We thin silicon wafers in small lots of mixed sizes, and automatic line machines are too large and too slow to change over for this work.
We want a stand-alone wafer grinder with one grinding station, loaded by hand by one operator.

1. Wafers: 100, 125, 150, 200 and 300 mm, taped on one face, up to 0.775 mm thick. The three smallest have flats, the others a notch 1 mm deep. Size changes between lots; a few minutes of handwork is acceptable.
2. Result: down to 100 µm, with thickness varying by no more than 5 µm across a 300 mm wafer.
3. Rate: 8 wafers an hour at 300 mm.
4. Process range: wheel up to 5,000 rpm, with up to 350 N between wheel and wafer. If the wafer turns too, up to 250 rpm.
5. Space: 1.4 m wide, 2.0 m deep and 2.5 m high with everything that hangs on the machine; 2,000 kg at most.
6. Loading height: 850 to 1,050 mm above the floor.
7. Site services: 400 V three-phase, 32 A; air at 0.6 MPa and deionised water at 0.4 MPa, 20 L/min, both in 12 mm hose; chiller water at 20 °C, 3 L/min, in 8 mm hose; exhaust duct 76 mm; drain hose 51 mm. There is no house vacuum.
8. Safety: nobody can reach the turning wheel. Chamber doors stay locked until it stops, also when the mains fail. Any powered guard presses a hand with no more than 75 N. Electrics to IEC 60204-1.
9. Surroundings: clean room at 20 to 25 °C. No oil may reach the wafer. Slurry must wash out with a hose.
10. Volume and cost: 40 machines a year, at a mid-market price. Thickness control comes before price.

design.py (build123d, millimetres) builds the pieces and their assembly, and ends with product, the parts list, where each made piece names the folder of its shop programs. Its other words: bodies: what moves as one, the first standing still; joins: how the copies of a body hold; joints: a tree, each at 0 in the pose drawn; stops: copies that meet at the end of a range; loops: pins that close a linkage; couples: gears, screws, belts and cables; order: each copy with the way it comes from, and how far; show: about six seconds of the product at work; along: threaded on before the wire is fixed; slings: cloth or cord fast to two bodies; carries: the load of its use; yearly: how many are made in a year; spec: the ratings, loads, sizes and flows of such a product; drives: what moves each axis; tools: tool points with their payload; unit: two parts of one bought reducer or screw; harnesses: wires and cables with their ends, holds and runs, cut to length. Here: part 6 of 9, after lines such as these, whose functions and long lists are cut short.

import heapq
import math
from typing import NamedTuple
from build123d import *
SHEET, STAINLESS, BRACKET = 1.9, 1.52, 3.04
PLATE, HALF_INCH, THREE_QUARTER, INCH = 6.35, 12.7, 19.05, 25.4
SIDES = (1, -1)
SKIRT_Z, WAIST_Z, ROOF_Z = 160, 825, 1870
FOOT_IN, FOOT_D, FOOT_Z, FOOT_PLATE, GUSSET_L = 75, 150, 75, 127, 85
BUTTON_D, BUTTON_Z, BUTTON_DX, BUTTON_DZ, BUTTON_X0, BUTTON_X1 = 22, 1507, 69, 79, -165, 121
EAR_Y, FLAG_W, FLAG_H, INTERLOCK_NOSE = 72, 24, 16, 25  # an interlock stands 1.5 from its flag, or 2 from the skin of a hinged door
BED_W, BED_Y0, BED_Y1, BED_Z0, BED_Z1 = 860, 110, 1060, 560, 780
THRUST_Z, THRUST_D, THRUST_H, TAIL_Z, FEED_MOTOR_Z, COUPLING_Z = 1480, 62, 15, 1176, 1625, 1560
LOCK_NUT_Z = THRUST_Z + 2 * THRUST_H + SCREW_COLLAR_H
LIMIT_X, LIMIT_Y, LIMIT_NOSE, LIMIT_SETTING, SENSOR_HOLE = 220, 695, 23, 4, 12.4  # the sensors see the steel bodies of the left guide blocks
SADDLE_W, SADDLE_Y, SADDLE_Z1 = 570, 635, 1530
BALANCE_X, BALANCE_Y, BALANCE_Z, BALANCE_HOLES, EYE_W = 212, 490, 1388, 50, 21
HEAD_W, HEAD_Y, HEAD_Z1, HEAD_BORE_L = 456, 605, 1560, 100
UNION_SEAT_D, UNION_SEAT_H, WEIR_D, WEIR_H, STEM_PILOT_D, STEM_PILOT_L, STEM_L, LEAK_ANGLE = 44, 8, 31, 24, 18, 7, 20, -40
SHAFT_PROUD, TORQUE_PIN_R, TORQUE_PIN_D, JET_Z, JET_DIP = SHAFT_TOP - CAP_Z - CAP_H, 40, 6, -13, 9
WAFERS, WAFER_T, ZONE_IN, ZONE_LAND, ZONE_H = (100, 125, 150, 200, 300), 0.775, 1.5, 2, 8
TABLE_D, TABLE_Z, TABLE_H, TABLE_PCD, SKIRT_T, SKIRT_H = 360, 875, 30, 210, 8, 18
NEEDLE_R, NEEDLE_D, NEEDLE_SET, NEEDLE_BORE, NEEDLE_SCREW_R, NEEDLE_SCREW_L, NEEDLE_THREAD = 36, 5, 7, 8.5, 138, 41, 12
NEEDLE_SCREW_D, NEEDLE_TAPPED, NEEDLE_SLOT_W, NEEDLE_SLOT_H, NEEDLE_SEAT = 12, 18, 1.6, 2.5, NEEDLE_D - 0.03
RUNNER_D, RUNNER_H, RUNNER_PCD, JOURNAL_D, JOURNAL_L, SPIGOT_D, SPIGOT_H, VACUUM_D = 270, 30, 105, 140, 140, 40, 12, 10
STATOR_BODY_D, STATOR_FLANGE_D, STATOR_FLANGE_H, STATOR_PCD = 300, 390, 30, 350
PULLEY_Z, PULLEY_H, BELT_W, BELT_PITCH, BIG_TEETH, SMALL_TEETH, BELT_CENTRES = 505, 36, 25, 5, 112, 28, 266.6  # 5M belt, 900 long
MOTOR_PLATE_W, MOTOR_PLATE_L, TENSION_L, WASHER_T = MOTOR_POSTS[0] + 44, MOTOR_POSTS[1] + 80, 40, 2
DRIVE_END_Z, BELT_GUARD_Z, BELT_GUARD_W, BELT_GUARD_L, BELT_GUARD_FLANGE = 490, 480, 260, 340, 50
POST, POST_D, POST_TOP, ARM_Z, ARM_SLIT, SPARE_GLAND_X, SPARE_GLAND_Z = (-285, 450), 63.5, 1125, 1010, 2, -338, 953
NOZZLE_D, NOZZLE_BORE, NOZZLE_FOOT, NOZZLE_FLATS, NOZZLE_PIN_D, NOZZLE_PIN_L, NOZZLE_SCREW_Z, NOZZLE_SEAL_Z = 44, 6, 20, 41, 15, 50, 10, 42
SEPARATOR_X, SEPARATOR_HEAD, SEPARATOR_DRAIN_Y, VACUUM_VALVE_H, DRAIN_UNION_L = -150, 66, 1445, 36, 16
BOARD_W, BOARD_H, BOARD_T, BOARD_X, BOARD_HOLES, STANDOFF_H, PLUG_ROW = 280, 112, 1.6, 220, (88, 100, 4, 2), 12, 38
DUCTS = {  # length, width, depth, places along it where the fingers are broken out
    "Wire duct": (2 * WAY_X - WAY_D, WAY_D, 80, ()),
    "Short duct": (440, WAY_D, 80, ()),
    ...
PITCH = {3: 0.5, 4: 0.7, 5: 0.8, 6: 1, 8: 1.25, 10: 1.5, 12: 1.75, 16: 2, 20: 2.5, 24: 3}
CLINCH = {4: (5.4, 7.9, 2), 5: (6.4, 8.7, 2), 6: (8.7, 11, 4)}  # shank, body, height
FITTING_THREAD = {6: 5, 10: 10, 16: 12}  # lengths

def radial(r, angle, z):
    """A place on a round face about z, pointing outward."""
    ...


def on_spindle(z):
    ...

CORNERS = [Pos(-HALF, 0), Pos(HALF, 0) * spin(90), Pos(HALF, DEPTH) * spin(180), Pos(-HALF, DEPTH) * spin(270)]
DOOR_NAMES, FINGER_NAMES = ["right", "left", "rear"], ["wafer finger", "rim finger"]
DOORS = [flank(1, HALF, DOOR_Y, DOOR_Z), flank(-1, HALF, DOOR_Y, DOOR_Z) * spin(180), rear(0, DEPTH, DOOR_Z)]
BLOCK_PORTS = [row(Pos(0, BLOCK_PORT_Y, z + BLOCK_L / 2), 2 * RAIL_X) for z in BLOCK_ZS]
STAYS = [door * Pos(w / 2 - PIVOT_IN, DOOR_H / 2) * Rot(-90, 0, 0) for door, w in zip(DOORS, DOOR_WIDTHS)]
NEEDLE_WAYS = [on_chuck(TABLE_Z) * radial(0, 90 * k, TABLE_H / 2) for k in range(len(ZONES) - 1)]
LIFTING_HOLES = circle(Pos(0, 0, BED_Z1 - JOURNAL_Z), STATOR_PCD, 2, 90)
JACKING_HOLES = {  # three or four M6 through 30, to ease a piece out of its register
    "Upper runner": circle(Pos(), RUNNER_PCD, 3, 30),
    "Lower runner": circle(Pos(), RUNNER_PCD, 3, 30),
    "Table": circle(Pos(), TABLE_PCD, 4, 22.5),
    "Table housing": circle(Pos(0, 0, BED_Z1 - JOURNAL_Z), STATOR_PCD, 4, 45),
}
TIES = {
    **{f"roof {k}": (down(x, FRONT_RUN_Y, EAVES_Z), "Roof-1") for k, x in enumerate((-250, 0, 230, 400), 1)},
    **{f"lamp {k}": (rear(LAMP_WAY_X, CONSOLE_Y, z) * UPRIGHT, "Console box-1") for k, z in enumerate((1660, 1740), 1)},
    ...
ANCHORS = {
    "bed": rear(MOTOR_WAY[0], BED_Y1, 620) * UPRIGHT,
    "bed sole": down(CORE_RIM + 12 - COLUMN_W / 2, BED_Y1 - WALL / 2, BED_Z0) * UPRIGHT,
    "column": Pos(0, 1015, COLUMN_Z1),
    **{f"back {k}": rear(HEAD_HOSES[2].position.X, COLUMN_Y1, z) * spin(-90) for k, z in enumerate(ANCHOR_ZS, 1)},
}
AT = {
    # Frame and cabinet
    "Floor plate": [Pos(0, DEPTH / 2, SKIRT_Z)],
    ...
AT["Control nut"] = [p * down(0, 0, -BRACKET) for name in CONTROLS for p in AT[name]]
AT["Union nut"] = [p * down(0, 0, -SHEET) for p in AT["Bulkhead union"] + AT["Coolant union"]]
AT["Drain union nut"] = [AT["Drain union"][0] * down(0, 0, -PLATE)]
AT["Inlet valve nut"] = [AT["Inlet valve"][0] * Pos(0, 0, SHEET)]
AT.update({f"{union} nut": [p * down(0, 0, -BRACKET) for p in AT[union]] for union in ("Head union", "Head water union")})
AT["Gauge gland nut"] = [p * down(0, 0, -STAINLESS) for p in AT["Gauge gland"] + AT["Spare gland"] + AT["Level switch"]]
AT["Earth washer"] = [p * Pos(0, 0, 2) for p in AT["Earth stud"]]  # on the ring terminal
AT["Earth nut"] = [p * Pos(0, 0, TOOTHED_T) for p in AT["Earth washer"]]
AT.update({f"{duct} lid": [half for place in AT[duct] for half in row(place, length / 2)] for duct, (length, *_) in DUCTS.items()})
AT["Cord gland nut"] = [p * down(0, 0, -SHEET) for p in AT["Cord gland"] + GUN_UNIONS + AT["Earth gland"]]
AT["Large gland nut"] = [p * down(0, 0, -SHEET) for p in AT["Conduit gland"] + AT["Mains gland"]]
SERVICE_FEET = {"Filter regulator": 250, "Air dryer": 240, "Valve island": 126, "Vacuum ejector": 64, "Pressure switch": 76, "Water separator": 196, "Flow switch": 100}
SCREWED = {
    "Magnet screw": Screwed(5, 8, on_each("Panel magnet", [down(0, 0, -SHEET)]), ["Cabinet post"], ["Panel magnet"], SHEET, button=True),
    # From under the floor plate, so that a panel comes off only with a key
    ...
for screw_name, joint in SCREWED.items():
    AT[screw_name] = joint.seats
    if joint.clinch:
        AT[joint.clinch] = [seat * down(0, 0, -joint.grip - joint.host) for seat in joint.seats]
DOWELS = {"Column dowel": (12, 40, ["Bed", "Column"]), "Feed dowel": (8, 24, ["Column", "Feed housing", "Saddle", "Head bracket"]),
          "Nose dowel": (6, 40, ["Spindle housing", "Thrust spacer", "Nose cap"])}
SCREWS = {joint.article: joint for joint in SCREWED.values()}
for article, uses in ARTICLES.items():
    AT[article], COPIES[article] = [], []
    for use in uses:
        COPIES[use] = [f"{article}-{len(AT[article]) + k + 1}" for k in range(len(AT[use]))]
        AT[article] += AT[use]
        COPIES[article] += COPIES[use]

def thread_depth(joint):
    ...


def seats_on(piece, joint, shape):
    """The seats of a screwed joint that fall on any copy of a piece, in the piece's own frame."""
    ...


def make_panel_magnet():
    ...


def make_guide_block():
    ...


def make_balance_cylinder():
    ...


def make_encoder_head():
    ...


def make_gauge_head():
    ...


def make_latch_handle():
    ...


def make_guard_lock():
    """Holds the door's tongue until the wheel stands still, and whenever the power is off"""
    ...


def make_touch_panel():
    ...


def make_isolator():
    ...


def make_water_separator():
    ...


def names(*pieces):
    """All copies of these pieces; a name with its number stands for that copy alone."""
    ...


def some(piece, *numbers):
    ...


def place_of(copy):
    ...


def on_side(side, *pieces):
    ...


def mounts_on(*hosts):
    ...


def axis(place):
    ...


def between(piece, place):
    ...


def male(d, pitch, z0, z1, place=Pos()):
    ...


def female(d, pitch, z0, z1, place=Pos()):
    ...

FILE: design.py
def tapped_holes(piece, shape):
    return [female(joint.d, PITCH[joint.d], -joint.grip, -joint.grip - thread_depth(joint), seat) for joint in SCREWED.values() if piece in joint.into for seat in seats_on(piece, joint, shape)]


def made(material, finish, **more):
    return {"material": material, "finish": finish, **more}


def bought(what, finish, grams, **more):
    return {"bought": what, "finish": finish, "grams": grams, **more}


STEEL, PANEL, GALVANISED, C45, IRON = "mild steel S235", "steel DC01", "galvanised steel DX51D", "steel C45", "cast iron GJL-300"
SS303, SS304, SS420, ALUMINIUM, ACETAL, ALUMINA = "stainless steel 303", "stainless steel 304", "stainless steel 420", "aluminium 6061-T6", "acetal (POM)", "ceramic Al2O3"
PALE, DARK, SLATE = "#dfe0dc paint", "#1f2b29 paint", "#343c4e paint"
BRIGHT, ZINC, BLACKENED, POROUS = "stainless steel", "zinc steel", "blackened steel", "#b9b8a4 ceramic"
BLACK, CASE, RED, YELLOW, GREEN = "black plastic", "light grey plastic", "#d01820 plastic", "#f2d010 plastic", "#18a040 plastic"
NECK = [male(BUTTON_D, 1.5, 0, -18)]

MOUNT = "damped levelling mount 150, M16, 10 kN"
GUIDE = "profile rail guide size 35, 520 long, two preloaded blocks with wipers"
BALL_SCREW = "ground ball screw 32 x 5, class C3, with preloaded flange nut"
THRUST_BEARING = "sealed angular contact thrust ball bearing 25 x 62 x 15"
TAIL_BEARING = "sealed ball bearing 6204-2RS"
FEED_MOTOR = "AC servo motor 80 frame, 400 V 750 W, 2.39 N m, 3000 rpm, 23 bit encoder, brake 24 V"
CHUCK_MOTOR = "AC servo motor 130 frame, 400 V 850 W, 5.39 N m, 1500 rpm"
SPINDLE_MOTOR = "frameless synchronous motor 90 x 110, 400 V 5500 W, 8.7 N m, 6000 rpm, with thermistor"
BALANCER = "low-friction compact air cylinder 50 x 125 with long rod"
LIFTER = "air cylinder 25 x 500 with a spring end lock at the cap"
WHEEL_UNION = "bearingless rotary union for water with sealed pilot flange, slinger and leak drain, M16 x 1.5, 8000 rpm"
CHUCK_UNION = "rotor-mounted rotary union for vacuum and water with torque arm, M16 x 1.5, 1000 rpm"
ELBOW = "push-in swivel elbow M10 x 1 for 6 tube"
FITTING = "straight stainless push-in fitting M10 x 1 for 8 tube, with sealing ring"
LARGE_FITTING = "straight stainless push-in fitting M16 x 1.5 for 12 tube, with sealing ring"
BULKHEAD = "bulkhead push-in union for 12 tube, M22"
GAUGE = "contact thickness gauge head with air lift actuator, 0 to 2.4 mm"
LATCH = "flat quarter-turn latch 52 x 112 with detent and key lock"
SCREEN = "touch screen 10 inch, 24 V 10 W"
BUTTON = "illuminated push button 22, 24 V 0.5 W"
SQUARE_BUTTON = "square push button 22 with guard, 24 V 0.5 W"
START_BUTTON = "illuminated push button 22 with shroud, 24 V 0.5 W"
STOP_BUTTON = "emergency stop button 40, two break contacts, 24 V"
MAIN_SWITCH = "rotary isolator switch, three poles, 400 V 32 A, with detent"
SIGNAL_TOWER = "folding signal tower 50, three tiers, 24 V 5 W"
HANDWHEEL = "handwheel pendant with magnetic back, encoder of 100 detents, 24 V 1 W"

PIECES = {
    # Frame and cabinet
    "Floor plate": made(STEEL, DARK),
    "Foot plate": made(STEEL, DARK, threads=[female(16, 2, 0, INCH, Pos(FOOT_IN, FOOT_IN))]),
    "Foot gusset": made(STEEL, DARK),
    "Foot web": made(STEEL, DARK),
    "Cross tube": made(STEEL, DARK),
    "Long tube": made(STEEL, DARK),
    "Leg": made(STEEL, DARK),
    "Leg pad": made(STEEL, DARK),
    "Door upright": made(STEEL, DARK, threads=[female(12, 1, 0, THREE_QUARTER, between("Door upright", AT["Door sensor"][1]))]),
    "Cabinet post": made(PANEL, DARK),
    "Post cap": made(STEEL, DARK),
    "End rail": made(PANEL, DARK),
    "Side rail": made(PANEL, DARK),
    "Waist rail": made(PANEL, DARK),
    "Utility rail": made(PANEL, DARK),
    "Front panel": made(PANEL, DARK),
    "Rear panel": made(PANEL, DARK),
    "Louvred panel": made(PANEL, DARK),
    "Deck": made(STEEL, DARK, threads=[female(16, 1.5, 0, -STAINLESS - PLATE, between("Deck", AT["Nozzle washer"][0]))]),
    "Deck beam": made(STEEL, DARK),
    "Mount pad": bought(MOUNT, "black rubber", 2600, threads=[female(16, 2, 56, 36)]),
    "Mount stud": bought(MOUNT, BLACKENED, 170, threads=[male(16, 2, 36, 130)]),
    "Mount nut": {"bought": "ISO4032 M16", "finish": BLACKENED},
    "Panel magnet": bought("deep pot magnet 20 x 20, M5, 60 N", ZINC, 45, threads=tapped_holes("Panel magnet", make_panel_magnet())),
    "Recessed pull": bought("snap-in recessed pull 102 x 47", BLACK, 25, material="ABS"),
    "Bulkhead union": bought(BULKHEAD, BRIGHT, 60, threads=[male(22, 1.5, 0, -11)]),
    "Coolant union": bought("bulkhead push-in union for 8 tube, M22", BRIGHT, 55, threads=[male(22, 1.5, 0, -11)]),
    "Drain union": bought("bulkhead push-in union for 8 tube, M22, for walls to 7", BRIGHT, 55, threads=[male(22, 1.5, 0, -DRAIN_UNION_L)]),
    "Lock nut M22": bought("lock nut M22 x 1.5", BRIGHT, 12, threads=[female(22, 1.5, 0, 6)]),
    # Bed, column and feed
    "Bed": made(IRON, SLATE, threads=[female(24, 3, 0, -36, between("Bed", AT["Gauge post"][0]))]),
    "Column": made(IRON, SLATE),
    "Saddle": made(IRON, SLATE),
    "Nut bracket": made(C45, BLACKENED),
    "Feed housing": made(C45, BLACKENED),
    "Bearing retainer": made(C45, BLACKENED),
    "Tail block": made(C45, BLACKENED),
    "Tail shim": made(SS304, BRIGHT),
    "Stop block": made(C45, BLACKENED),
    "Stop dog": made(C45, BLACKENED, folder="stop_block"),
    "Limit bracket": made(SS304, BRIGHT),
    "Balance arm": made(STEEL, SLATE),
    "Balance stud": made(SS304, BRIGHT, threads=[male(16, 2, -4, -24), male(16, 2, HEAD_Y - BALANCE_Y + EYE_W / 2, HEAD_Y - BALANCE_Y + EYE_W / 2 + 13)]),
    "Hose bracket": made(SS304, BRIGHT),
    "Head union": bought("bulkhead push-in reducing union, 8 to 6 tube, M14", BRIGHT, 25, threads=[male(14, 1, 0, -11)]),
    "Head union nut": bought("lock nut M14 x 1", BRIGHT, 4, threads=[female(14, 1, 0, 4)]),
    "Head water union": bought(BULKHEAD, BRIGHT, 60, threads=[male(22, 1.5, 0, -11)]),
    "Cable bracket": made(SS304, BRIGHT),
    "Power gland": bought("cable gland M16 for 7 to 11", BLACK, 10, threads=[male(16, 1.5, 0, -11)]),
    "Signal gland": bought("cable gland M16 for 5 to 9", BLACK, 10, threads=[male(16, 1.5, 0, -11)]),
    "Bellows bracket": made(SS304, BRIGHT),
    "Right way cover": made(SS304, BRIGHT),
    "Left way cover": made(SS304, BRIGHT),
    "Way shield": made(SS304, "black paint"),
    "Way hood": made(SS304, BRIGHT),
    "Motor wall": made(SS304, BRIGHT),
    "Cable wall": made(SS304, BRIGHT),
    "Guide rail": bought(GUIDE, "steel", 3200),
    "Guide block": bought(GUIDE, "steel", 1450, threads=[*tapped_holes("Guide block", make_guide_block()), female(6, 1, 0, -PLATE, between("Guide block", BLOCK_PORTS[0][1]))]),
    "Ball screw": bought(BALL_SCREW, "steel", 2200, threads=[male(25, 1.5, LOCK_NUT_Z - 3 - TAIL_Z, LOCK_NUT_Z + 16 - TAIL_Z)]),
    "Ball nut": bought(BALL_SCREW, "steel", 1000, threads=[female(6, 1, 0, -PLATE, between("Ball nut", AT["Grease fitting"][2]))]),
    "Thrust bearing outer": bought(THRUST_BEARING, "steel", 150),
    "Thrust bearing inner": bought(THRUST_BEARING, "steel", 90),
    "Tail bearing outer": bought(TAIL_BEARING, "steel", 70),
    "Tail bearing inner": bought(TAIL_BEARING, "steel", 35),
    "Tail circlip": bought("circlip DIN 471, 20 x 1.2", BLACKENED, 1.3, flexible=True),
    "Screw lock nut": bought("precision lock nut M25 x 1.5", BLACKENED, 60, threads=[female(25, 1.5, 0, 12)]),
    "Screw collar": made(C45, BLACKENED),
    "Screw seal": bought("radial shaft seal 35 x 52 x 7", "black rubber", 15, material="rubber NBR"),
    "Grease nipple": bought("grease nipple DIN 71412 A, M6", ZINC, 3, threads=[male(6, 1, 0, -5)]),
    "Grease fitting": bought("straight push-in grease fitting M6 for 4 tube", "brass", 5, threads=[male(6, 1, 0, -FITTING_THREAD[6])]),
    "Grease block": made(ALUMINIUM, "aluminium", threads=[female(6, 1, 0, -INCH, between("Grease block", place)) for place in AT["Grease nipple"][2:]]),
    **{name: {"bought": f"ISO2338 {d}x{length}"} for name, (d, length, _) in DOWELS.items()},
    "Feed coupling": bought("disc coupling 45 x 55 with clamp hubs, bores 19 and 20", "aluminium", 190),
    "Feed motor": bought(FEED_MOTOR, "black paint", 3500),
    "Feed motor shaft": bought(FEED_MOTOR, "steel", 165),
    "Limit sensor": bought("inductive sensor M12, range 4, 24 V 0.2 W", BRIGHT, 30, threads=[male(12, 1, 0, LIMIT_NOSE)]),
    "Sensor nut": {"bought": "ISO4035 M12x1"},
    "Balance cylinder": bought(BALANCER, "aluminium", 1100, threads=tapped_holes("Balance cylinder", make_balance_cylinder())),
    "Balance rod": bought(BALANCER, "chrome", 620, threads=[male(16, 1.5, 0, 40)]),
    "Rod eye": bought("rod end 16, female M16 x 1.5", ZINC, 210, threads=[female(16, 1.5, 32, 64)]),
    "Rod eye nut": {"bought": "ISO4035 M16x1.5 A2", "finish": BRIGHT},
    "Stud nut": {"bought": "ISO4035 M16 A2", "finish": BRIGHT},
    "Way bellows": bought("pleated way bellows of coated fabric, 566 x 28, 40 to 190 long, with self-adhesive hook-and-loop end frames", "black rubber", 350, material="fabric"),
    # Head and wheel spindle
    "Head bracket": made(IRON, SLATE, threads=[female(16, PITCH[16], 0, HEAD_Y - SADDLE_Y, between("Head bracket", place)) for place in AT["Balance stud"]]),
    "Spindle housing": made(SS420, BRIGHT),
    "Spindle air bush": made("graphite", "graphite"),  # all bushes and thrust rings are of a porous grade, through which the air passes
    "Spindle thrust ring": made("graphite", "graphite"),
    "Thrust spacer": made(SS420, BRIGHT),
    "Tilt ring": made(SS420, BRIGHT),
    "Nose cap": made(SS420, BRIGHT, threads=[female(5, 0.8, 0, -11, between("Nose cap", AT["Gallery plug"][0]))]),
    "Spindle shaft": made(SS420, BRIGHT, threads=[male(35, 1.5, 0, 14, between("Spindle shaft", AT["Rotor nut"][0]))]),
    "Wheel flange": made(SS420, BRIGHT),
    "Wheel body": made(ALUMINIUM, "aluminium"),
    "Motor sleeve": made(SS304, BRIGHT),
    "Cooling jacket": made(SS304, BRIGHT, threads=[female(10, 1, 0, -5, between("Cooling jacket", place)) for place in AT["Spindle elbow"][:2]]),
    "Motor cap": made(ALUMINIUM, "aluminium", threads=[female(16, 1.5, 0, -15, between("Motor cap", place)) for place in AT["Power socket"] + AT["Signal socket"]]),
    "Guard lid": made(SS304, BRIGHT),
    "Guard band": made(SS304, BRIGHT),
    "Gallery plug": {"bought": "ISO4026 M5x5 A2", "finish": BRIGHT},
    "Nose dowel": {"bought": "ISO2338 6x40", "finish": BRIGHT},
    "Set screw M5x8": {"bought": "ISO4026 M5x8 A2", "finish": BRIGHT},
    "Diamond segment": bought("vitrified diamond segment 17 x 4 x 8, grit 2000", "#d8d8c8 ceramic", 1.4),
    "Jacket O-ring": {"bought": "ORING 106x2"},
    "Union O-ring": {"bought": "ORING 15x1.5"},
    "Spigot O-ring": {"bought": "ORING 36x2"},
    "Bore O-ring": {"bought": "ORING 12x1.5"},
    "Small O-ring": {"bought": "ORING 6x1.5"},
    "Spindle stator": bought(SPINDLE_MOTOR, "copper", 3900),
    "Spindle rotor": bought(SPINDLE_MOTOR, "steel", 950),
    "Shaft nut": bought("precision lock nut M35 x 1.5", BLACKENED, 90, threads=[female(35, 1.5, 0, 12)]),
    "Encoder ring": bought("magnetic encoder ring 50 x 25 x 12", "steel", 120),
    "Encoder head": bought("magnetic encoder read head 5 V 0.3 W", BLACK, 25, threads=tapped_holes("Encoder head", make_encoder_head())),
    "Power socket": bought("angled M23 power receptacle, M16 x 1.5 stem, 630 V 28 A", BRIGHT, 85, threads=[male(16, 1.5, 0, -8)]),
    "Signal socket": bought("angled M17 signal receptacle, M16 x 1.5 stem", BRIGHT, 50, threads=[male(16, 1.5, 0, -8)]),
    "Wheel union": bought(WHEEL_UNION, "aluminium", 380),
    "Wheel union rotor": bought(WHEEL_UNION, BRIGHT, 130, threads=[male(16, 1.5, -STEM_PILOT_L, -STEM_L, Pos(0, 0, SHAFT_PROUD))]),
    "Spindle elbow": bought(ELBOW, "white plastic", 18, threads=[male(10, 1, 0, -5)]),
    "Leak fitting": bought("straight push-in fitting M6 for 6 tube", BRIGHT, 7, threads=[male(6, 1, 0, -FITTING_THREAD[6])]),
    # Chuck and work spindle
    "Table housing": made(SS420, BRIGHT, threads=[female(12, 1.75, 0, STATOR_FLANGE_H, place) for place in LIFTING_HOLES]),
    "Table air bush": made("graphite", "graphite"),
    "Table thrust ring": made("graphite", "graphite"),
    "Table journal": made(SS420, BRIGHT),
    "Upper runner": made(SS420, BRIGHT),
    "Lower runner": made(SS420, BRIGHT),
    "Drive shaft": made(SS420, BRIGHT, threads=[male(35, 1.5, 0, PULLEY_Z - DRIVE_END_Z)]),
    "Table": made(SS420, BRIGHT, threads=[female(NEEDLE_SCREW_D, 1.5, TABLE_D / 2 - NEEDLE_TAPPED, TABLE_D / 2, between("Table", way)) for way in NEEDLE_WAYS]),
    "Zone needle": made(SS303, BRIGHT),
    "Needle screw": made(SS303, BRIGHT, threads=[male(NEEDLE_SCREW_D, 1.5, NEEDLE_SCREW_L - NEEDLE_THREAD, NEEDLE_SCREW_L)]),
    "Chuck body": made(ALUMINA, "#eeeee2 ceramic"),
    "Porous zone 100": made(ALUMINA, POROUS),  # all five zones are sintered with 40% of open pores
    "Porous zone 125": made(ALUMINA, POROUS),
    "Porous zone 150": made(ALUMINA, POROUS),
    "Porous zone 200": made(ALUMINA, POROUS),
    "Porous zone 300": made(ALUMINA, POROUS),
    "Chuck pulley": made(ALUMINIUM, "aluminium"),
    "Motor plate": made(STEEL, ZINC, threads=[female(6, 1, 0, -30, between("Motor plate", place)) for place in AT["Tension nut"]]),
    "Tension screw": {"bought": f"ISO4026 M6x{TENSION_L} A2", "finish": BRIGHT},
    "Tension nut": {"bought": "ISO4035 M6"},
    "Motor plate washer": {"bought": "ISO7089 M10"},
    "Motor spacer": made(STEEL, ZINC),
    "Belt guard": made(PANEL, ZINC),
    "Belt guard end": made(PANEL, ZINC),
    "Belt guard lid": made(PANEL, ZINC),
    "Pulley cover": made(PANEL, ZINC),
    "Wafer": bought("silicon wafer 300 x 0.775", "chrome", 128, prop=True),
    "Table elbow": bought(ELBOW, "white plastic", 18, threads=[male(10, 1, 0, -5)]),
    "Chuck key": bought("parallel key DIN 6885 A 12 x 8 x 28", "steel", 19),
    "Motor pulley": bought("flanged timing pulley 28-5M-25 with keyless clamp bush, bore 19", "aluminium", 140),
    "Chuck belt": bought("timing belt 900-5M-25", "black rubber", 85, material="rubber"),
    "Chuck motor": bought(CHUCK_MOTOR, "black paint", 5900),
    "Chuck motor shaft": bought(CHUCK_MOTOR, "steel", 215),
    "Chuck union": bought(CHUCK_UNION, "aluminium", 380),
    "Chuck union rotor": bought(CHUCK_UNION, BRIGHT, 130, threads=[male(16, 1.5, -STEM_PILOT_L, -STEM_L, Pos(0, 0, BELT_GUARD_Z - DRIVE_END_Z))]),
    "Torque pin": bought("plain weld pin ISO 13918 UT 6 x 30", "copper", 7),
    # Chamber
    "Tub": made(SS304, BRIGHT),
    "Tub front": made(SS304, BRIGHT),
    "Tub back": made(SS304, BRIGHT),
    "Tub collar": made(SS304, BRIGHT),
    "Post collar": made(SS304, BRIGHT),
    "Door apron": made(SS304, BRIGHT),
    "Apron cheek": made(SS304, BRIGHT),
    "Door wiper": bought("EPDM edge trim with wiper lip, for 1.5 sheet, 724 long", "black rubber", 40, material="rubber EPDM"),
    "Drain stub": made(SS304, BRIGHT),
    "Mist stub": made(SS304, BRIGHT),
    "Right chamber wall": made(SS304, BRIGHT),
    "Left chamber wall": made(SS304, BRIGHT),
    "Gauge post": made(SS304, BRIGHT, threads=[male(24, 3, -6, -32), female(16, 2, POST_TOP - BED_Z1, POST_TOP - BED_Z1 - 20)]),
    "Drip cap": made(ACETAL, "white plastic", threads=[male(16, 2, -4, -16)]),
    "Gauge arm": made(ALUMINIUM, "aluminium"),
    "Gauge shelf": made(SS304, BRIGHT),
    "Shelf leg": made(SS304, BRIGHT),
    "Pipe block": made(ALUMINIUM, "aluminium", threads=[female(5, 0.8, 0, -8, between("Pipe block", AT["Pipe set screw"][0]))]),
    "Rinse pipe": made(SS304, BRIGHT),
    "Chuck nozzle": made(ACETAL, "white plastic", threads=[female(5, 0.8, NOZZLE_PIN_D / 2, NOZZLE_D / 2, radial(0, -90, NOZZLE_SCREW_Z))]),
    "Nozzle stem": made(SS304, BRIGHT, threads=[male(16, 1.5, -3, -18)]),
    "Nozzle set screw": {"bought": "ISO4026 M5x16 A2", "finish": BRIGHT},
    "Tub washer": bought("bonded washer M6, 6.7 x 11 x 1, stainless with an EPDM lip", BRIGHT, 0.4),
    "Nozzle washer": bought("bonded washer M16, 16.7 x 24 x 1.5, stainless with an EPDM lip", BRIGHT, 2.3),
    "Drain hose": bought("EPDM drain hose 51 x 59", "black rubber", 600, material="rubber EPDM"),
    "Drain clip": bought("worm-drive hose clip 50-70", BRIGHT, 30, flexible=True),
    "Drain strainer": bought("stainless standpipe strainer for a 2 inch drain", BRIGHT, 45),
    "Level switch": bought("optical level switch M16 with sealing washer, 24 V 0.5 W", BRIGHT, 45, threads=[male(16, 1.5, 0, -11)]),
    "Mist duct": bought("flexible PU duct hose 76", "grey plastic", 600, material="TPU"),
    "Duct clip": bought("worm-drive hose clip 70-90", BRIGHT, 35, flexible=True),
    "Gauge gland": bought("cable gland M16 with a four-hole insert", BRIGHT, 25, threads=[male(16, 1.5, 0, -11)]),
    "Spare gland": bought("cable gland M16 with a blanking insert", BRIGHT, 25, threads=[male(16, 1.5, 0, -11)]),
    "Nozzle fitting": bought(FITTING, BRIGHT, 14, threads=[male(10, 1, 0, -FITTING_THREAD[10])]),
    "Gland nut": {"bought": "ISO4035 M16x1.5 A2", "finish": BRIGHT},
    "Post seal": bought("V-ring seal 63", "black rubber", 25, material="rubber FKM"),
    "Gauge head": bought(GAUGE, BRIGHT, 480, threads=tapped_holes("Gauge head", make_gauge_head())),
    "Gauge finger": bought(GAUGE, BRIGHT, 40),
    "Rinse union": bought("compression union, 1/2 inch tube to 8 hose", BRIGHT, 40),
    "Rinse nozzle": bought("elbow spray nozzle with 1/2 inch compression end", BRIGHT, 55),
    # Front door
    "Door guide": made(ACETAL, BLACK),
    "Door pane": made("PC", "clear"),
    "Door carrier": made(SS304, BRIGHT),
    "Door flag": made(SS304, BRIGHT),
    "Upright cleat": made(SS304, BRIGHT),
    "Lift bracket": made(ALUMINIUM, "aluminium"),
    "Door top seal": bought("EPDM edge seal for 6 mm, 726 long", "black rubber", 90, material="rubber EPDM"),
    "Lift cylinder": bought(LIFTER, BRIGHT, 520, threads=[male(22, 1.5, 0, -22)]),
    "Lift rod": bought(LIFTER, "chrome", 390, threads=[male(10, 1.25, 0, 22)]),
    "Lift rod nut": {"bought": "ISO4035 M10x1.25"},
    # Hood
    "Left front post": made(PANEL, PALE),
    "Right front post": made(PANEL, PALE),
    "Left rear post": made(PANEL, PALE),
    "Right rear post": made(PANEL, PALE),
    "Header": made(PANEL, PALE),
    "Console box": made(PANEL, PALE),
    "Front sill": made(PANEL, PALE),
    "Sill cleat": made(STEEL, PALE),
    "Side lintel": made(PANEL, PALE),
    "Side sill": made(PANEL, PALE),
    "Hood side": made(PANEL, PALE),
    "Rear lintel": made(PANEL, PALE),
    "Rear sill": made(PANEL, PALE),
    "Roof": made(PANEL, PALE),
    "Roof rib": made(PANEL, PALE),
    "Hatch frame": made(STEEL, PALE),
    "Roof hatch": made(PANEL, PALE),
    "Side door": made(PANEL, PALE),
    "Rear door": made(PANEL, PALE),
    "Window": made("PC", "clear"),
    "Window frame": made(PANEL, PALE),
    "Door stud": bought("weld stud ISO 13918, M5 x 12", ZINC, 2, threads=[male(5, 0.8, 1, 12)]),
    "Nut M5": {"bought": "ISO4032 M5", "finish": BRIGHT},
    "Pivot bush": made("phosphor bronze", "bronze"),
    "Stay bush": made("phosphor bronze", "bronze"),
    "Stay slider": made("phosphor bronze", "bronze", folder="pivot_bush"),
    "Stay lug": made(STEEL, PALE),
    "Stay arm": made(STEEL, ZINC),
    "Stay track": made(PANEL, PALE),
    "Side door seal": bought("self-adhesive EPDM foam strip 12 x 4, 2540 long", "black rubber", 20, material="foam"),
    "Rear door seal": bought("self-adhesive EPDM foam strip 12 x 4, 3220 long", "black rubber", 25, material="foam"),
    "Latch body": bought(LATCH, "black paint", 130, threads=[male(22, 1.5, 0, -22)]),
    "Latch handle": bought(LATCH, "black paint", 60, threads=tapped_holes("Latch handle", make_latch_handle())),
    "Latch cam": bought("ramped latch cam 35", ZINC, 18),
    "Guard lock": bought("solenoid guard lock to ISO 14119 with two-channel interlock, spring locked, power to release, 1300 N, IP67, 24 V 6 W", RED, 260,
                         threads=tapped_holes("Guard lock", make_guard_lock())),
    "Lock tongue": bought("coded actuator tongue for a guard lock", BRIGHT, 40),
    "Tongue nut": {"bought": "ISO7040 M5", "finish": BRIGHT},
    "Door sensor": bought("inductive safety interlock sensor M12, range 4, two channels, 24 V 0.5 W", BRIGHT, 35, threads=[male(12, 1, 0, INTERLOCK_NOSE)]),
    "Filter fan": bought("snap-in filter fan 250, 230 m3/h, 24 V 26 W", "light grey plastic", 1600, material="ABS"),
    "Outlet filter": bought("snap-in outlet filter 250", "light grey plastic", 450, material="ABS"),
    "Chamber lamp": bought("LED machine lamp IP67, 24 V 12 W", "white plastic", 450),

    # Controls
    "Control plate": made("aluminium 5052-H32", "aluminium"),
    "Touch panel": bought(SCREEN, BLACK, 1100, threads=tapped_holes("Touch panel", make_touch_panel())),
    "Touch glass": bought(SCREEN, "#cddcf5 plastic", 120),
    "Button body": bought(BUTTON, BLACK, 30, threads=NECK),
    "Green button": bought(BUTTON, GREEN, 3),
    "Red button": bought(BUTTON, RED, 3),
    "Mode selector": bought("selector switch 22, two positions, 24 V", BLACK, 35, threads=NECK),
    "Square button body": bought(SQUARE_BUTTON, "#b8b6aa plastic", 30, threads=NECK),
    "Power on button": bought(SQUARE_BUTTON, "#62624e plastic", 3),
    "Power off button": bought(SQUARE_BUTTON, RED, 3),
    "Start button guard": bought(START_BUTTON, YELLOW, 45, threads=NECK),
    "Start button": bought(START_BUTTON, GREEN, 5),
    "Data socket": bought("panel USB socket 22 with dust cap", BLACK, 25, threads=NECK),
    "Stop button body": bought(STOP_BUTTON, YELLOW, 50, threads=NECK),
    "Stop button": bought(STOP_BUTTON, RED, 15),
    "Isolator": bought(MAIN_SWITCH, "grey plastic", 220, threads=tapped_holes("Isolator", make_isolator())),
    "Isolator shaft": bought(MAIN_SWITCH, ZINC, 25),
    "Isolator handle": bought("padlockable isolator knob", RED, 40),
    # Accessories
    "Tower bracket": made(PANEL, PALE),
    "Pendant holder": made(PANEL, "black paint"),
    "Tower base": bought(SIGNAL_TOWER, BLACK, 140),
    "Tower pole": bought(SIGNAL_TOWER, "aluminium", 15),
    "Tower body": bought(SIGNAL_TOWER, BLACK, 70),
    "Green tier": bought(SIGNAL_TOWER, GREEN, 45),
    "Amber tier": bought(SIGNAL_TOWER, YELLOW, 45),
    "Red tier": bought(SIGNAL_TOWER, RED, 45),
    "Tower cap": bought(SIGNAL_TOWER, BLACK, 15),
    "Pendant": bought(HANDWHEEL, BLACK, 330),
    "Pendant dial": bought(HANDWHEEL, "aluminium", 70),
    "Pendant magnet": {"bought": "MAGNET 20x3"},
    "Pendant cord": bought("coiled cord 12 x 0.14", "black rubber", 130, material="rubber"),  # one cable with the harness Pendant; its coiled length is a piece
    "Reader cradle": bought("wall cradle for a barcode reader", BLACK, 110),
    "Barcode reader": bought("hand barcode reader, USB, 5 V 1.5 W", BLACK, 150),
    "Reader cord": bought("coiled USB cord", "black rubber", 90, material="rubber"),  # one cable with the harness Reader; its coiled length is a piece
    "Gun hook": bought("wall hook for a spray gun", "black paint", 25),
    "Spray gun": bought("PTFE spray gun for air or pure water, with hanging ring", "white plastic", 140),
    "Air hose": bought("PU recoil hose 6 x 4", "#1838d0 plastic", 60, material="TPU"),
    "Water hose": bought("PU recoil hose 6 x 4, pure water grade", "white plastic", 55, material="TPU"),
    "Cord gland": bought("cable gland M16 for 3 to 5", BLACK, 10, threads=[male(16, 1.5, 0, -11)]),
    "Air gun union": bought("bulkhead push-in union for 6 tube, M16", BLACK, 14, threads=[male(16, 1.5, 0, -11)]),
    "Water gun union": bought("bulkhead push-in reducing union, 8 to 6 tube, M16", BLACK, 14, threads=[male(16, 1.5, 0, -11)]),
    "Conduit gland": bought("conduit gland M32 for 28.5", BLACK, 35, threads=[male(32, 1.5, 0, -11)]),
    "Mains gland": bought("cable gland M32", BLACK, 40, threads=[male(32, 1.5, 0, -11)]),
    "Earth gland": bought("cable gland M16 for 5 to 9", BLACK, 10, threads=[male(16, 1.5, 0, -11)]),
    "Large gland nut": bought("lock nut M32 x 1.5", BLACK, 8, threads=[female(32, 1.5, 0, 7)]),
    "Conduit": bought("flexible PU conduit 28.5", BLACK, 300, material="TPU"),
    # Electrical cabinet
    "Backplate": made(GALVANISED, ZINC),
    "Spindle inverter": bought("spindle inverter 400 V 7.5 kW with heat sink, fan, brake chopper, braking on mains loss, safe torque off and safe standstill monitor", "dark grey plastic", 3900),
    "Servo drive": bought("servo drive 400 V 1 kW with safe torque off", "dark grey plastic", 1800),
    "Mains filter": bought("three-phase mains filter 400 V 30 A", "aluminium", 1300),
    "Braking resistor": bought("self-protecting braking resistor in an aluminium case, 75 ohm 300 W", "aluminium", 650),
    "Gauge amplifier": bought("two-channel gauge amplifier 24 V 15 W", CASE, 450, material="ABS"),
    "Earth bar": bought("brass earth bar, ten terminals of 10 mm2", "brass", 260),
    "Device rail": bought("top hat rail 35 x 7.5 x 420", ZINC, 145),
    "Interface board": made("FR4", "green plastic"),
    "Board standoff": {"bought": f"STANDOFF M3x{STANDOFF_H}"},
    **{duct: bought(f"slotted wiring duct {w} x {depth} x {length}", "grey plastic", round(0.55 * length), material="PVC") for duct, (length, w, depth, _) in DUCTS.items()},
    **{f"{duct} lid": bought(f"snap-on duct lid {w} x {length // 2 - 2}", "grey plastic", round(0.08 * length), material="PVC") for duct, (length, w, _, _) in DUCTS.items()},
    **{f"{where} grommet": bought(f"open grommet {size}", "black rubber", grams, material="rubber EPDM")
       for where, size, grams in (("Deck", "60 x 6.4", 10), ("Plate", "50 x 3", 6), ("Console", "40 x 2", 4), ("Wall", "25 x 1.5", 2), ("Roof", "14 x 2", 1))},
    "Tie mount": bought("self-adhesive cable tie mount 25 x 25", "white plastic", 2, material="PA6"),
    "Tie anchor": bought("screw-on cable tie anchor 29 x 16 for M5", "white plastic", 2, material="PA6"),
    "Earth stud": bought("weld stud ISO 13918, M5 x 12", "copper", 2, threads=[male(5, 0.8, 1, 12)]),
    "Earth washer": bought("toothed lock washer DIN 6797 A 5.3", ZINC, 0.2),
    "Controller": bought("programmable controller with motion bus, 24 V 20 W", "dark grey plastic", 600, material="ABS"),
    "Input output module": bought("input and output module, 16 points, 24 V 3 W", "dark grey plastic", 170, material="ABS"),
    "Safety relay": bought("two-channel safety relay, six inputs, standstill input, delayed and lock release outputs, 24 V 4 W", YELLOW, 300, material="ABS"),
    "Power supply": bought("power supply 400 V to 24 V 10 A", CASE, 1000, material="ABS"),
    "Buffer module": bought("capacitor buffer module 24 V 4 A, 1 kJ", CASE, 900, material="ABS"),
    "Three pole breaker": bought("circuit breaker, three poles, 400 V, 6 to 25 A", CASE, 350, material="ABS"),  # main 25, power supply 6, inverter 16 and servos 10 A share one entry
    "Single pole breaker": bought("circuit breaker, one pole, 24 V 4 A", CASE, 120, material="ABS"),
    "Contactor": bought("contactor 400 V 25 A, coil 24 V 5 W", CASE, 530, material="ABS"),
    "Terminal strip": bought("strip of 20 bridged spring terminals for 24 V and 0 V, 2.5 mm2", "grey plastic", 200, material="PA6"),
    # Air, vacuum and water
    "Service plate": made(GALVANISED, ZINC),
    "Water manifold": made(ACETAL, "white plastic"),
    "Outlet fitting": bought(FITTING, BRIGHT, 14, threads=[male(10, 1, 0, -FITTING_THREAD[10])]),
    "Inlet fitting": bought(LARGE_FITTING, BRIGHT, 32, threads=[male(16, 1.5, 0, -FITTING_THREAD[16])]),
    "Wheel water fitting": bought(LARGE_FITTING, BRIGHT, 32, threads=[male(16, 1.5, 0, -FITTING_THREAD[16])]),
    "Manifold plug": bought("acetal screw plug M16 x 1.5 with EPDM sealing ring", "white plastic", 4, material=ACETAL, threads=[male(16, 1.5, 0, -FITTING_THREAD[16])]),
    "Air receiver": bought("air receiver 10 L, 10 bar, with non-return, safety and drain valves", "#2a4f9a paint", 6500),
    "Filter regulator": bought("filter regulator with pressure gauge and 0.01 micron mist separator, G3/8", CASE, 1100),
    "Air dryer": bought("membrane air dryer 300 L/min", "aluminium", 900),
    "Valve island": bought("valve island, one 5/3 door valve with pilot check valves and six 5/2 valves, sandwich regulators for door, balancers and release, throttles for door and release, 24 V 8 W", CASE, 1500),
    "Vacuum ejector": bought("multi-stage vacuum ejector, -84 kPa, 100 L/min", BLACK, 450),
    "Pressure switch": bought("digital pressure switch, -0.1 to 1 MPa, 24 V 1 W", CASE, 60),
    "Water separator": bought("vacuum water separator 0.8 L with a non-return drain that opens whenever the vacuum is off", CASE, 800, threads=tapped_holes("Water separator", make_water_separator())),
    "Vacuum valve": bought("face-mounted 2/2 solenoid vacuum valve, normally open, with two check valve inlets, 24 V 6 W", BLACK, 280),
    "Inlet valve": bought("bulkhead 2/2 solenoid valve for pure water, normally shut, M22, for 12 tube, 24 V 6 W", BLACK, 260, threads=[male(22, 1.5, 0, 12)]),
    "Flow switch": bought("water flow switch 2 to 30 L/min, 24 V 1 W", CASE, 300),
    "Water valve": bought("face-mounted 2/2 pilot solenoid valve for pure water, orifice 9, 24 V 6 W", BLACK, 190),
    "Drip tray": made(SS304, BRIGHT),
    "Tray end": made(SS304, BRIGHT),
    "Leak sensor": bought("optical leak sensor with self-adhesive holder, 24 V 0.5 W", BLACK, 25),
}
for piece_name, places in JACKING_HOLES.items():
    PIECES[piece_name].setdefault("threads", []).extend(female(6, 1, 0, RUNNER_H, place) for place in places)
for piece_name, piece in PIECES.items():
    if "bought" not in piece:
        piece.setdefault("folder", piece_name.lower().replace(" ", "_"))
for article, joint in SCREWS.items():
    PIECES[article] = {"bought": f"{'ISO7380' if joint.button else 'ISO4762'} M{joint.d}x{joint.length}{'' if joint.coat else ' A2'}", "finish": {"": BRIGHT, "black": BLACKENED, "painted": PALE}[joint.coat]}
PIECES.update({f"Clinch nut M{d}": {"bought": f"CLINCH M{d}"} for d in CLINCH})

DOOR_FITTINGS = ("Window stud", "Tongue stud", "Window", "Window frame", "Window nut", "Lock tongue", "Tongue nut")
TIE_MOUNTS = dict(zip([*TIES, *ANCHORS], names("Tie mount", "Tie anchor")))
ON_DOOR = [names(f"Latch body-{k}", f"Latch nut-{k}", f"Stay track-{k}", f"Earth stud-{2 * k - 1}", f"Earth washer-{2 * k - 1}", f"Earth nut-{2 * k - 1}") for k in (1, 2, 3)]
BODIES = {
    "frame": ["Floor plate-1"],
    "head": names("Saddle", "Guide block", "Block screw", "Ball nut", "Ball nut screw", "Nut bracket", "Nut bracket screw", "Stop dog", "Stop dog screw", "Right way cover", "Left way cover",
                  "Way cover screw", "Way cover bolt", "Head bracket", "Head screw", "Tilt ring", "Nose dowel", "Balance stud", "Stud nut", "Rod eye", "Rod eye nut", "Balance rod",
                  "Spindle housing", "Spindle screw", "Spindle air bush", "Spindle thrust ring", "Thrust spacer", "Nose cap", "Nose screw", "Gallery plug", "Motor sleeve", "Sleeve screw",
                  "Jacket O-ring", "Cooling jacket", "Spindle stator", "Encoder head", "Encoder screw", "Motor cap", "Motor cap screw", "Wheel union", "Wheel union screw", "Spindle elbow", "Leak fitting",
                  "Power socket", "Signal socket", "Guard lid", "Guard band", "Guard screw", "Gallery O-ring", "Feed dowel-3", "Feed dowel-4",
                  "Grease nipple", "Grease fitting", "Grease block", "Grease block screw", *mounts_on("Saddle", "Head bracket")),
    "feed screw": names("Ball screw", "Thrust bearing inner", "Tail bearing inner", "Tail circlip", "Screw collar", "Screw lock nut", "Feed coupling", "Feed motor shaft"),
    "wheel": names("Spindle shaft", "Spindle rotor", "Rotor nut", "Encoder ring", "Wheel union rotor", "Union O-ring-1", "Wheel flange", "Flange O-ring", "Wheel flange screw", "Balancing screw",
                   "Wheel body", "Wheel screw", "Diamond segment"),
    "chuck": names("Table journal", "Upper runner", "Lower runner", "Upper runner screw", "Lower runner screw", "Drive shaft", "Drive shaft screw", "Chuck key", "Chuck pulley", "Pulley nut",
                   "Chuck union rotor", "Union O-ring-2", "Table", "Table screw", "Zone needle", "Needle screw", "Needle O-ring", "Spigot O-ring", "Zone O-ring", "Centre O-ring",
                   "Chuck body", "Chuck screw", *(f"Porous zone {d}" for d in WAFERS), "Wafer"),
    "chuck motor": names("Chuck motor shaft", "Motor pulley"),
    "front door": names("Door pane", "Door top seal", "Door carrier", "Door flag", "Pane screw", "Lift rod", "Lift rod nut"),
    "gauge slide": names("Gauge head-1", "Gauge slide screw"),
    "wafer finger": ["Gauge finger-1"],
    "rim finger": ["Gauge finger-2"],
    "right door": on_side(1, "Side door", "Side door seal", *DOOR_FITTINGS) + ON_DOOR[0],
    "left door": on_side(-1, "Side door", "Side door seal", *DOOR_FITTINGS) + ON_DOOR[1],
    "rear door": names("Rear door", "Rear door seal", "Filter fan", "Outlet filter", *mounts_on("Rear door")) + ON_DOOR[2],
    **{f"{door} stay": names(f"Stay arm-{k}", f"Stay slider-{k}", f"Slider screw-{k}") for k, door in enumerate(DOOR_NAMES, 1)},
    **{f"{door} latch": names(f"Latch handle-{k}", f"Latch cam-{k}", f"Cam screw-{k}") for k, door in enumerate(DOOR_NAMES, 1)},
    "isolator": ["Isolator shaft-1", "Isolator handle-1"],
    "handwheel": ["Pendant dial-1"],
}


def joined(how, pieces, *hosts):
    """Joins the copies to their hosts in turn, the same number to each."""
    parts, hosts = names(*pieces) if isinstance(pieces, list) else names(pieces), names(*hosts)
    count = max(len(parts), len(hosts))
    return [[parts[k * len(parts) // count], hosts[k * len(hosts) // count], how] for k in range(count)]


FRONT_POSTS, REAR_POSTS = ("Right front post", "Left front post"), ("Right rear post", "Left rear post")
LEADS = ("Pendant cord", "Reader cord", "Air hose", "Water hose")
JOINS = [
    # Frame and cabinet: MIG welded
    *joined("weld", ["Foot gusset", "Foot web", "Cross tube", "Long tube", "Door upright", "Cabinet post", "End rail", "Side rail"], "Floor plate"),
    *joined("weld", "Foot gusset", "Foot plate"),
    *joined("weld", "Foot web", "Foot plate"),
    *joined("weld", "Long tube", "Cross tube", "Cross tube"),
    *joined("weld", "Leg", "Long tube"),
    *joined("weld", "Leg pad", "Leg"),
    *joined("weld", "Post cap", "Cabinet post"),
    *joined("weld", "End rail", "Cabinet post"),
    *joined("weld", "Side rail", *some("Cabinet post", 2, 3, 1, 4)),
    *joined("weld", "Waist rail", *some("Cabinet post", 2, 3, 1, 4)),
    *joined("weld", "Utility rail", *some("Cabinet post", 3, 4)),
    *joined("weld", "Deck beam", "Deck"),
    *joined("magnet", ["Front panel", "Rear panel", "Louvred panel"], "Panel magnet"),
    *joined("snap", "Recessed pull", "Rear panel", "Louvred panel"),
    # Feed
    *joined("press", "Tail bearing inner", "Ball screw"),
    *joined("snap", "Tail circlip", "Ball screw"),
    *joined("press", "Screw seal", "Feed housing"),
    *joined("press", "Column dowel", "Bed"),
    *joined("press", "Feed dowel", "Column", "Saddle"),
    *joined("clamp", "Feed coupling", "Ball screw", "Feed motor shaft"),
    *joined("glue", "Way bellows", "Bellows bracket", "Saddle", "Saddle", "Way hood"),  # the upper one is pulled down for greasing
    # Spindles: thrust rings, stator, encoder ring, segments and porous zones are bonded
    *joined("press", ["Spindle air bush", "Nose dowel"], "Spindle housing"),  # the bushes drop into housings warmed to 150 C
    *joined("press", "Table air bush", "Table housing"),
    *joined("glue", "Spindle thrust ring", "Spindle housing", "Nose cap"),
    *joined("glue", "Spindle stator", "Motor sleeve"),
    *joined("press", "Spindle rotor", "Spindle shaft"),  # shrunk on warm
    *joined("glue", "Encoder ring", "Spindle shaft"),
    *joined("glue", "Diamond segment", "Wheel body"),
    *joined("glue", "Table thrust ring", "Table housing"),
    *joined("glue", [f"Porous zone {d}" for d in WAFERS], "Chuck body"),
    *joined("rests", "Wafer", "Chuck body"),  # vacuum holds it down
    *joined("press", "Zone needle", "Needle screw"),
    *joined("clamp", "Motor pulley", "Chuck motor shaft"),
    *joined("weld", ["Belt guard end", "Torque pin"], "Belt guard"),
    # Chamber: TIG welded
    *joined("weld", "Guard band", "Guard lid"),
    *joined("weld", ["Tub front", "Tub back", "Tub collar", "Post collar", "Drain stub"], "Tub"),
    *joined("weld", "Mist stub-1", "Tub back"),
    *joined("weld", ["Door apron", "Apron cheek"], "Tub front"),
    *joined("weld", "Apron cheek", "Door apron"),
    *joined("weld", "Tray end", "Drip tray"),
    *joined("glue", "Door wiper", "Door apron"),
    *joined("rests", "Drain strainer", "Tub"),
    *joined("weld", "Shelf leg", "Gauge shelf"),
    *joined("press", "Drain hose", "Drain stub"),  # pushed on by hand and held by its clip
    *joined("clamp", "Drain clip", "Drain hose"),
    *joined("press", "Mist duct", "Mist stub"),  # pushed on by hand and held by its clips
    *joined("clamp", "Duct clip", "Mist duct"),
    *joined("press", "Post seal", "Gauge post"),
    *joined("clamp", "Gauge arm", "Gauge post"),
    *joined("crimp", ["Rinse union", "Rinse nozzle"], "Rinse pipe"),  # a nut swages a ferrule on the tube
    *joined("glue", "Door top seal", "Door pane"),
    *joined("weld", "Door flag", "Door carrier"),
    # Hood: stitch welded from inside
    *joined("weld", "Header", *FRONT_POSTS),
    *joined("weld", "Console box", "Header"),
    *joined("weld", "Sill cleat", *FRONT_POSTS),
    *(join for piece in ("Side lintel", "Side sill") for join in joined("weld", piece, *FRONT_POSTS) + joined("weld", piece, "Hood side")),
    *(join for piece in ("Hood side", "Rear lintel", "Rear sill") for join in joined("weld", piece, *REAR_POSTS)),
    *joined("weld", [*FRONT_POSTS, *REAR_POSTS, "Header", "Side lintel", "Hood side", "Rear lintel", "Roof rib", "Hatch frame", "Tower bracket", "Mist stub-2"], "Roof"),
    *(join for joint in SCREWED.values() if joint.clinch not in ("", "Pivot nut") for join in joined("press", joint.clinch, *joint.into)),  # the sheet flows into the nut's undercut
    *joined("press", "Pivot nut", "Side sill-1", "Side lintel-1", "Side lintel-2", "Side sill-2", "Rear sill", "Rear lintel"),
    *joined("weld", "Window stud", "Side door"),
    *joined("weld", "Tongue stud", "Side door"),
    *joined("weld", "Stay track", "Side door", "Rear door"),
    *joined("weld", "Stay lug", "Side lintel-1", "Side sill-2", "Rear lintel"),
    *joined("weld", "Earth stud", "Side door-1", "Side sill-1", "Side door-2", "Side lintel-2", "Rear door", "Rear sill", "Left rear post", "Cabinet post-4"),
    *joined("glue", ["Side door seal", "Rear door seal"], "Side door", "Rear door"),
    *joined("snap", ["Filter fan", "Outlet filter"], "Rear door"),
    # Controls and accessories
    *joined("press", "Isolator handle", "Isolator shaft"),
    *joined("glue", "Pendant magnet", "Pendant"),
    *joined("magnet", "Pendant magnet", "Pendant holder"),
    *joined("rests", "Barcode reader", "Reader cradle"),
    *joined("linked", "Spray gun", "Gun hook"),
    *joined("press", ["Cord gland", "Air gun union", "Water gun union"], *LEADS),  # a gland's cap squeezes a seal on its cord, a union's collet grips its hose
    *joined("press", ["Pendant", "Barcode reader", "Spray gun"], *LEADS),  # the cords are wired in behind a strain relief, and the hoses held by fittings
    *joined("press", "Conduit gland", "Conduit"),  # the gland's claws hold it
    # Electrical cabinet and cable ways
    *joined("snap", "Terminal strip", "Device rail-1"),
    *joined("snap", ["Power supply", "Single pole breaker", "Safety relay", "Gauge amplifier"], "Device rail-2"),
    *joined("snap", ["Three pole breaker", "Contactor"], "Device rail-3"),
    *joined("snap", ["Controller", "Input output module", "Buffer module"], "Device rail-4"),
    *joined("press", "Board standoff", "Backplate"),
    *joined("glue", "Leak sensor", "Drip tray"),
    *(join for duct in DUCTS for join in joined("snap", f"{duct} lid", duct)),
    *joined("snap", "Deck grommet", "Deck"),
    *joined("snap", some("Plate grommet", 2, 3, 4), "Service plate"),
    *joined("snap", ["Plate grommet-1", "Console grommet", "Wall grommet", "Roof grommet"], "Backplate", "Console box", "Console box", "Left chamber wall", "Motor wall", "Cable wall", "Roof"),
    *([TIE_MOUNTS[name], host, "glue"] for name, (_, host) in TIES.items()),
]

ABOVE, BELOW, AHEAD, BEHIND, RIGHT, LEFT = [0, 0, 1], [0, 0, -1], [0, -1, 0], [0, 1, 0], [1, 0, 0], [-1, 0, 0]


def put(way, travel, *pieces, **more):
    return [{"put": names(*pieces), "from": way, "travel": travel, **more}]


def start(*pieces):
    return [{"put": names(*pieces)}]


def fit(travel, *pieces):
    """Each copy comes in against its own z axis, or along it if travel is negative."""
    ways = {}
    for copy in names(*pieces):
        ways.setdefault(tuple(math.copysign(1, travel) * v + 0.0 for v in axis(place_of(copy))), []).append(copy)
    return [{"put": alike, "from": list(way), "travel": abs(travel)} for way, alike in ways.items()]


def screw(*sets):
    return [step for name in sets for step in fit(SCREWED[name].length + 2, name)]


def group(name, way, travel, *steps):
    """What is built aside and then put in as one."""
    return [{"group": name, "steps": sum(steps, [])}, {"put": [f"@{name}"], "from": way, "travel": travel}]


def laid(how, *pieces):
    return [{"put": [copy], "in_place": how} for copy in names(*pieces)]


def led(pieces, *moves):
    """Copies that reach their place round a corner; the moves are given from the place outward."""
    return [{"put": names(*pieces), "path": [list(move) for move in moves]}]


def by_opening(opening, lift, *pieces):
    """Each copy lifts off its seat, moves in front of the middle of an opening and passes through it."""
    frame = Plane(opening)
    offsets = {copy: frame.to_local_coords(place_of(copy).position) for copy in names(*pieces)}
    return [step for copy, off in offsets.items() for step in led([copy], frame.z_dir * lift, frame.x_dir * -off.X - frame.y_dir * off.Y, frame.z_dir * (50 - off.Z))]


def from_beside_spindle(lift, *pieces):
    """Each copy comes in along a radius, and then along its own axis."""
    return [step for copy in names(*pieces) for step in led([copy], (0, 0, lift), place_of(copy).position - on_spindle(place_of(copy).position.Z).position)]


def ties_on(*hosts):
    return fit(8, *mounts_on(*hosts))


def with_anchors(casting, travel, *numbers):
    """A casting gets its tie anchors before it is lowered into place."""
    return group(f"{casting.lower()} casting", ABOVE, travel, start(casting), fit(8, *some("Tie anchor", *numbers)), fit(12, *some("Anchor screw", *numbers)))


def door_steps(k, leaf, way_out, *fittings):
    """Hangs a door. way_out gives the moves by which what is fitted from inside leaves the hood, from a point behind the door."""
    pivots, inward = (2 * k - 1, 2 * k), Vector(axis(DOORS[k - 1])) * -140

    def from_inside(*pieces):
        lifts = [(copy, Vector(axis(place_of(copy))) * 18) for copy in pieces]
        return [step for copy, lift in lifts for step in led([copy], lift, inward, *way_out(place_of(copy).position + lift + inward))]

    return [*group(f"{DOOR_NAMES[k - 1]} door leaf", axis(DOORS[k - 1]), 150, start(leaf), put(list(inward.normalized()), 40, f"Stay track-{k}", f"Earth stud-{2 * k - 1}"), *fittings,
                   fit(40, f"Latch body-{k}", f"Latch handle-{k}", f"Earth washer-{2 * k - 1}"), fit(35, f"Latch nut-{k}", f"Earth nut-{2 * k - 1}"), laid("wound", names("Side door seal", "Rear door seal")[k - 1]),
                   fit(-10, *some("Pivot bush", *pivots), f"Stay slider-{k}"),
                   fit(20, f"Stay arm-{k}"), fit(-10, f"Stay bush-{k}"),
                   led([f"Slider screw-{k}"], Vector(axis(STAYS[k - 1])) * -14, inward)),
            *from_inside(*some("Pivot screw", *pivots), f"Stay screw-{k}", f"Latch cam-{k}", f"Cam screw-{k}")]


def out_below(spot):
    return [(0, 0, WAIST_Z - 100 - spot.Z)]


def out_of_vent(spot):
    vent = AT["Outlet filter"][0].position
    return [(vent.X - spot.X, 0, vent.Z - spot.Z), (0, 300, 0)]


ORDER = sum([
    # Frame and cabinet
    start("Floor plate"), put(BELOW, 100, "Foot gusset"), put(BELOW, 100, *names("Foot web")[::2]), put(BELOW, 100, *names("Foot web")[1::2]), put(BELOW, 50, "Foot plate"),
    put(ABOVE, 120, "Cross tube"), put(ABOVE, 120, "Long tube"), put(ABOVE, 50, "Leg"), put(ABOVE, 50, "Leg pad"), put(ABOVE, 120, "Door upright"), put(ABOVE, 700, "Cabinet post"),
    fit(15, "Earth stud-8"), put(ABOVE, 20, "Post cap"), fit(30, "End rail", "Side rail", "Waist rail", "Utility rail"),
    put(BELOW, 80, "Mount pad", "Mount stud"), *(led([nut], (0, 0, 43), corner.position - pad.position) for nut, corner, pad in zip(names("Mount nut"), CORNERS, AT["Mount pad"])),
    fit(25, "Panel magnet"), screw("Magnet screw"), fit(15, "Bulkhead union", "Coolant union", "Earth washer-8"), fit(20, "Drain union"),
    fit(12, "Union nut", "Drain union nut", "Earth nut-8"), ties_on("Floor plate", "Leg"),
    led(mounts_on("Cabinet post"), (150, 0, 0), (0, 0, 600)),
    put(ABOVE, 1130, "Door guide"), *(led(on_side(s, "Door guide screw"), (52 * s, 0, 0), (0, 80, 0), (-200 * s, 0, 0), (0, -200, 0)) for s in SIDES),
    # Services, bed and deck
    put(ABOVE, 700, "Air receiver"), screw("Receiver screw"),
    group("services", ABOVE, 600, start("Service plate"), fit(10, *some("Plate grommet", 2, 3, 4)), fit(20, *SERVICE_FEET, "Service duct"),
          group("manifold", BEHIND, 110, start("Water manifold"), fit(15, "Outlet fitting", "Inlet fitting", "Wheel water fitting", "Manifold plug"), fit(20, "Water valve"), screw("Water valve screw")),
          fit(120, "Service unit screw", "Manifold screw", "Service duct screw"), fit(20, "Vacuum valve"), screw("Vacuum valve screw")),
    led(names("Service plate screw"), (0, 0, 14), (0, -60, 0), (0, 0, 600)),
    [{"group": "drip tray", "steps": start("Drip tray") + fit(40, "Tray end", "Leak sensor")}, {"put": ["@drip tray"], "path": [[0, 10, 0], [60, 0, 0], [0, 260, 0]]}],
    led(["Tray screw"], (0, 10, 0), (0, 0, 20), (0, 260, 0)),
    led(["Inlet valve"], (0, -30, 0), (0, 0, 120)), fit(30, "Inlet valve nut"),
    with_anchors("Bed", 900, 1, 2), ties_on("Bed"),
    *(led(on_side(s, piece), (lift * s, 0, 0), (0, -70, 0), (0, 0, 200)) for piece, lift in (("Bed duct", 5), ("Bed duct screw", 75)) for s in SIDES),
    *(led(on_side(s, *mounts_on("Bed duct")), (75 * s, 0, 0), (0, -70, 0), (0, 0, 200)) for s in SIDES),
    *(led(on_side(s, "Bed bolt"), (0, 0, -52), (-150 * s, 0, 0), (0, -1100, 0)) for s in SIDES),
    group("deck", ABOVE, 700, start("Deck"), put(BELOW, 50, "Deck beam"), fit(15, "Deck grommet"), ties_on("Deck")), screw("Deck screw"),
    put(AHEAD, 50, "Upright cleat"), screw("Cleat screw"),
    # Work spindle and its drive
    group("work spindle", ABOVE, 400, start("Table housing"), put(ABOVE, 130, "Table air bush"), fit(-20, "Table thrust ring"),
          # The graphite is ground and lapped in the housing before the journal goes in
          put(ABOVE, 160, "Table journal"), put(BELOW, 15, "Spigot O-ring-2"), put(ABOVE, 15, "Spigot O-ring-3"),
          fit(20, "Upper runner", "Lower runner"), screw("Upper runner screw", "Lower runner screw"), group("chuck shaft", BELOW, 20, start("Drive shaft"), put(ABOVE, 15, "Spigot O-ring-1")), screw("Drive shaft screw"),
          fit(15, "Chuck key"), put(BELOW, 60, "Chuck pulley"), fit(20, "Pulley nut"), fit(10, "Table elbow")),
    screw("Table housing bolt"), led(["Belt guard lid"], (0, 0, -100), (0, -900, 0)),
    group("chuck drive", RIGHT, 750, start("Motor plate"), fit(70, "Chuck motor", "Chuck motor shaft"), screw("Chuck motor screw"), put(ABOVE, 50, "Motor pulley")),
    put(BEHIND, 30, "Motor spacer"), fit(10, "Motor plate washer"), screw("Motor plate bolt"), laid("wound", "Chuck belt"), fit(TENSION_L, "Tension screw"), fit(8, "Tension nut"),  # the endless belt is slipped on slack
    group("belt guard", BELOW, 90, start("Belt guard"), fit(10, "Belt guard end", "Torque pin")), screw("Belt guard screw"),
    [{"group": "pulley cover", "steps": start("Pulley cover") + [step for s in SIDES for step in led(on_side(s, "Pulley cover nut"), (-8 * s, 0, 0), (0, 0, 100))]},
     {"put": ["@pulley cover"], "path": [[0, 220, 0], [0, 0, -290], [0, -500, 0], [0, 0, 100], [0, -500, 0]]}],
    screw("Pulley cover screw"), group("chuck union", BELOW, 45, start("Chuck union", "Chuck union rotor"), put(ABOVE, 25, "Union O-ring-2")),
    # Front door, tub and chuck
    group("front door", ABOVE, 1130, start("Door carrier"), fit(20, "Door flag"), put(AHEAD, 20, "Door pane"), screw("Pane screw"), put(ABOVE, 20, "Door top seal")),
    group("tub", ABOVE, 420, start("Tub"), fit(20, "Tub front", "Tub back"), put(ABOVE, 240, "Tub collar", "Post collar"), put(BELOW, 20, "Drain stub"), put(BEHIND, 20, "Mist stub-1"), put(AHEAD, 20, "Door apron"),
          put(AHEAD, 50, "Apron cheek"), put(ABOVE, 40, "Door wiper"), fit(5, "Shelf nut"), fit(25, "Gauge gland", "Spare gland", "Level switch"),
          *(led([nut], Vector(axis(place_of(nut))) * 30, (0, 0, 250)) for nut in names("Gauge gland nut")), ties_on("Tub")),
    fit(10, "Tub washer"), screw("Tub screw"), put(ABOVE, 250, "Drain strainer"),
    group("table", ABOVE, 40, start("Table"), put(BELOW, 25, "Spigot O-ring-4"),
          *(group(f"needle {k}", axis(way), 150, start(f"Needle screw-{k}"), fit(-20, f"Needle O-ring-{k}"), fit(-10, f"Zone needle-{k}")) for k, way in enumerate(NEEDLE_WAYS, 1))),
    screw("Table screw"), put(ABOVE, 5, "Zone O-ring", "Centre O-ring"),
    group("chuck plate", ABOVE, 30, start("Chuck body"), put(ABOVE, 15, *(f"Porous zone {d}" for d in WAFERS))), screw("Chuck screw"),
    # Column and feed
    fit(25, "Column dowel"), with_anchors("Column", 100, 3, 4, 5, 6, 7), screw("Column bolt"), fit(20, "Column duct", "Tail shim", *some("Feed dowel", 1, 2)), screw("Column duct screw"),
    fit(70, *mounts_on("Column duct")), fit(40, "Guide rail"), screw("Rail screw"), put(ABOVE, 440, "Guide block"), fit(8, *some("Grease nipple", 1, 2), *some("Grease fitting", 1, 2)),
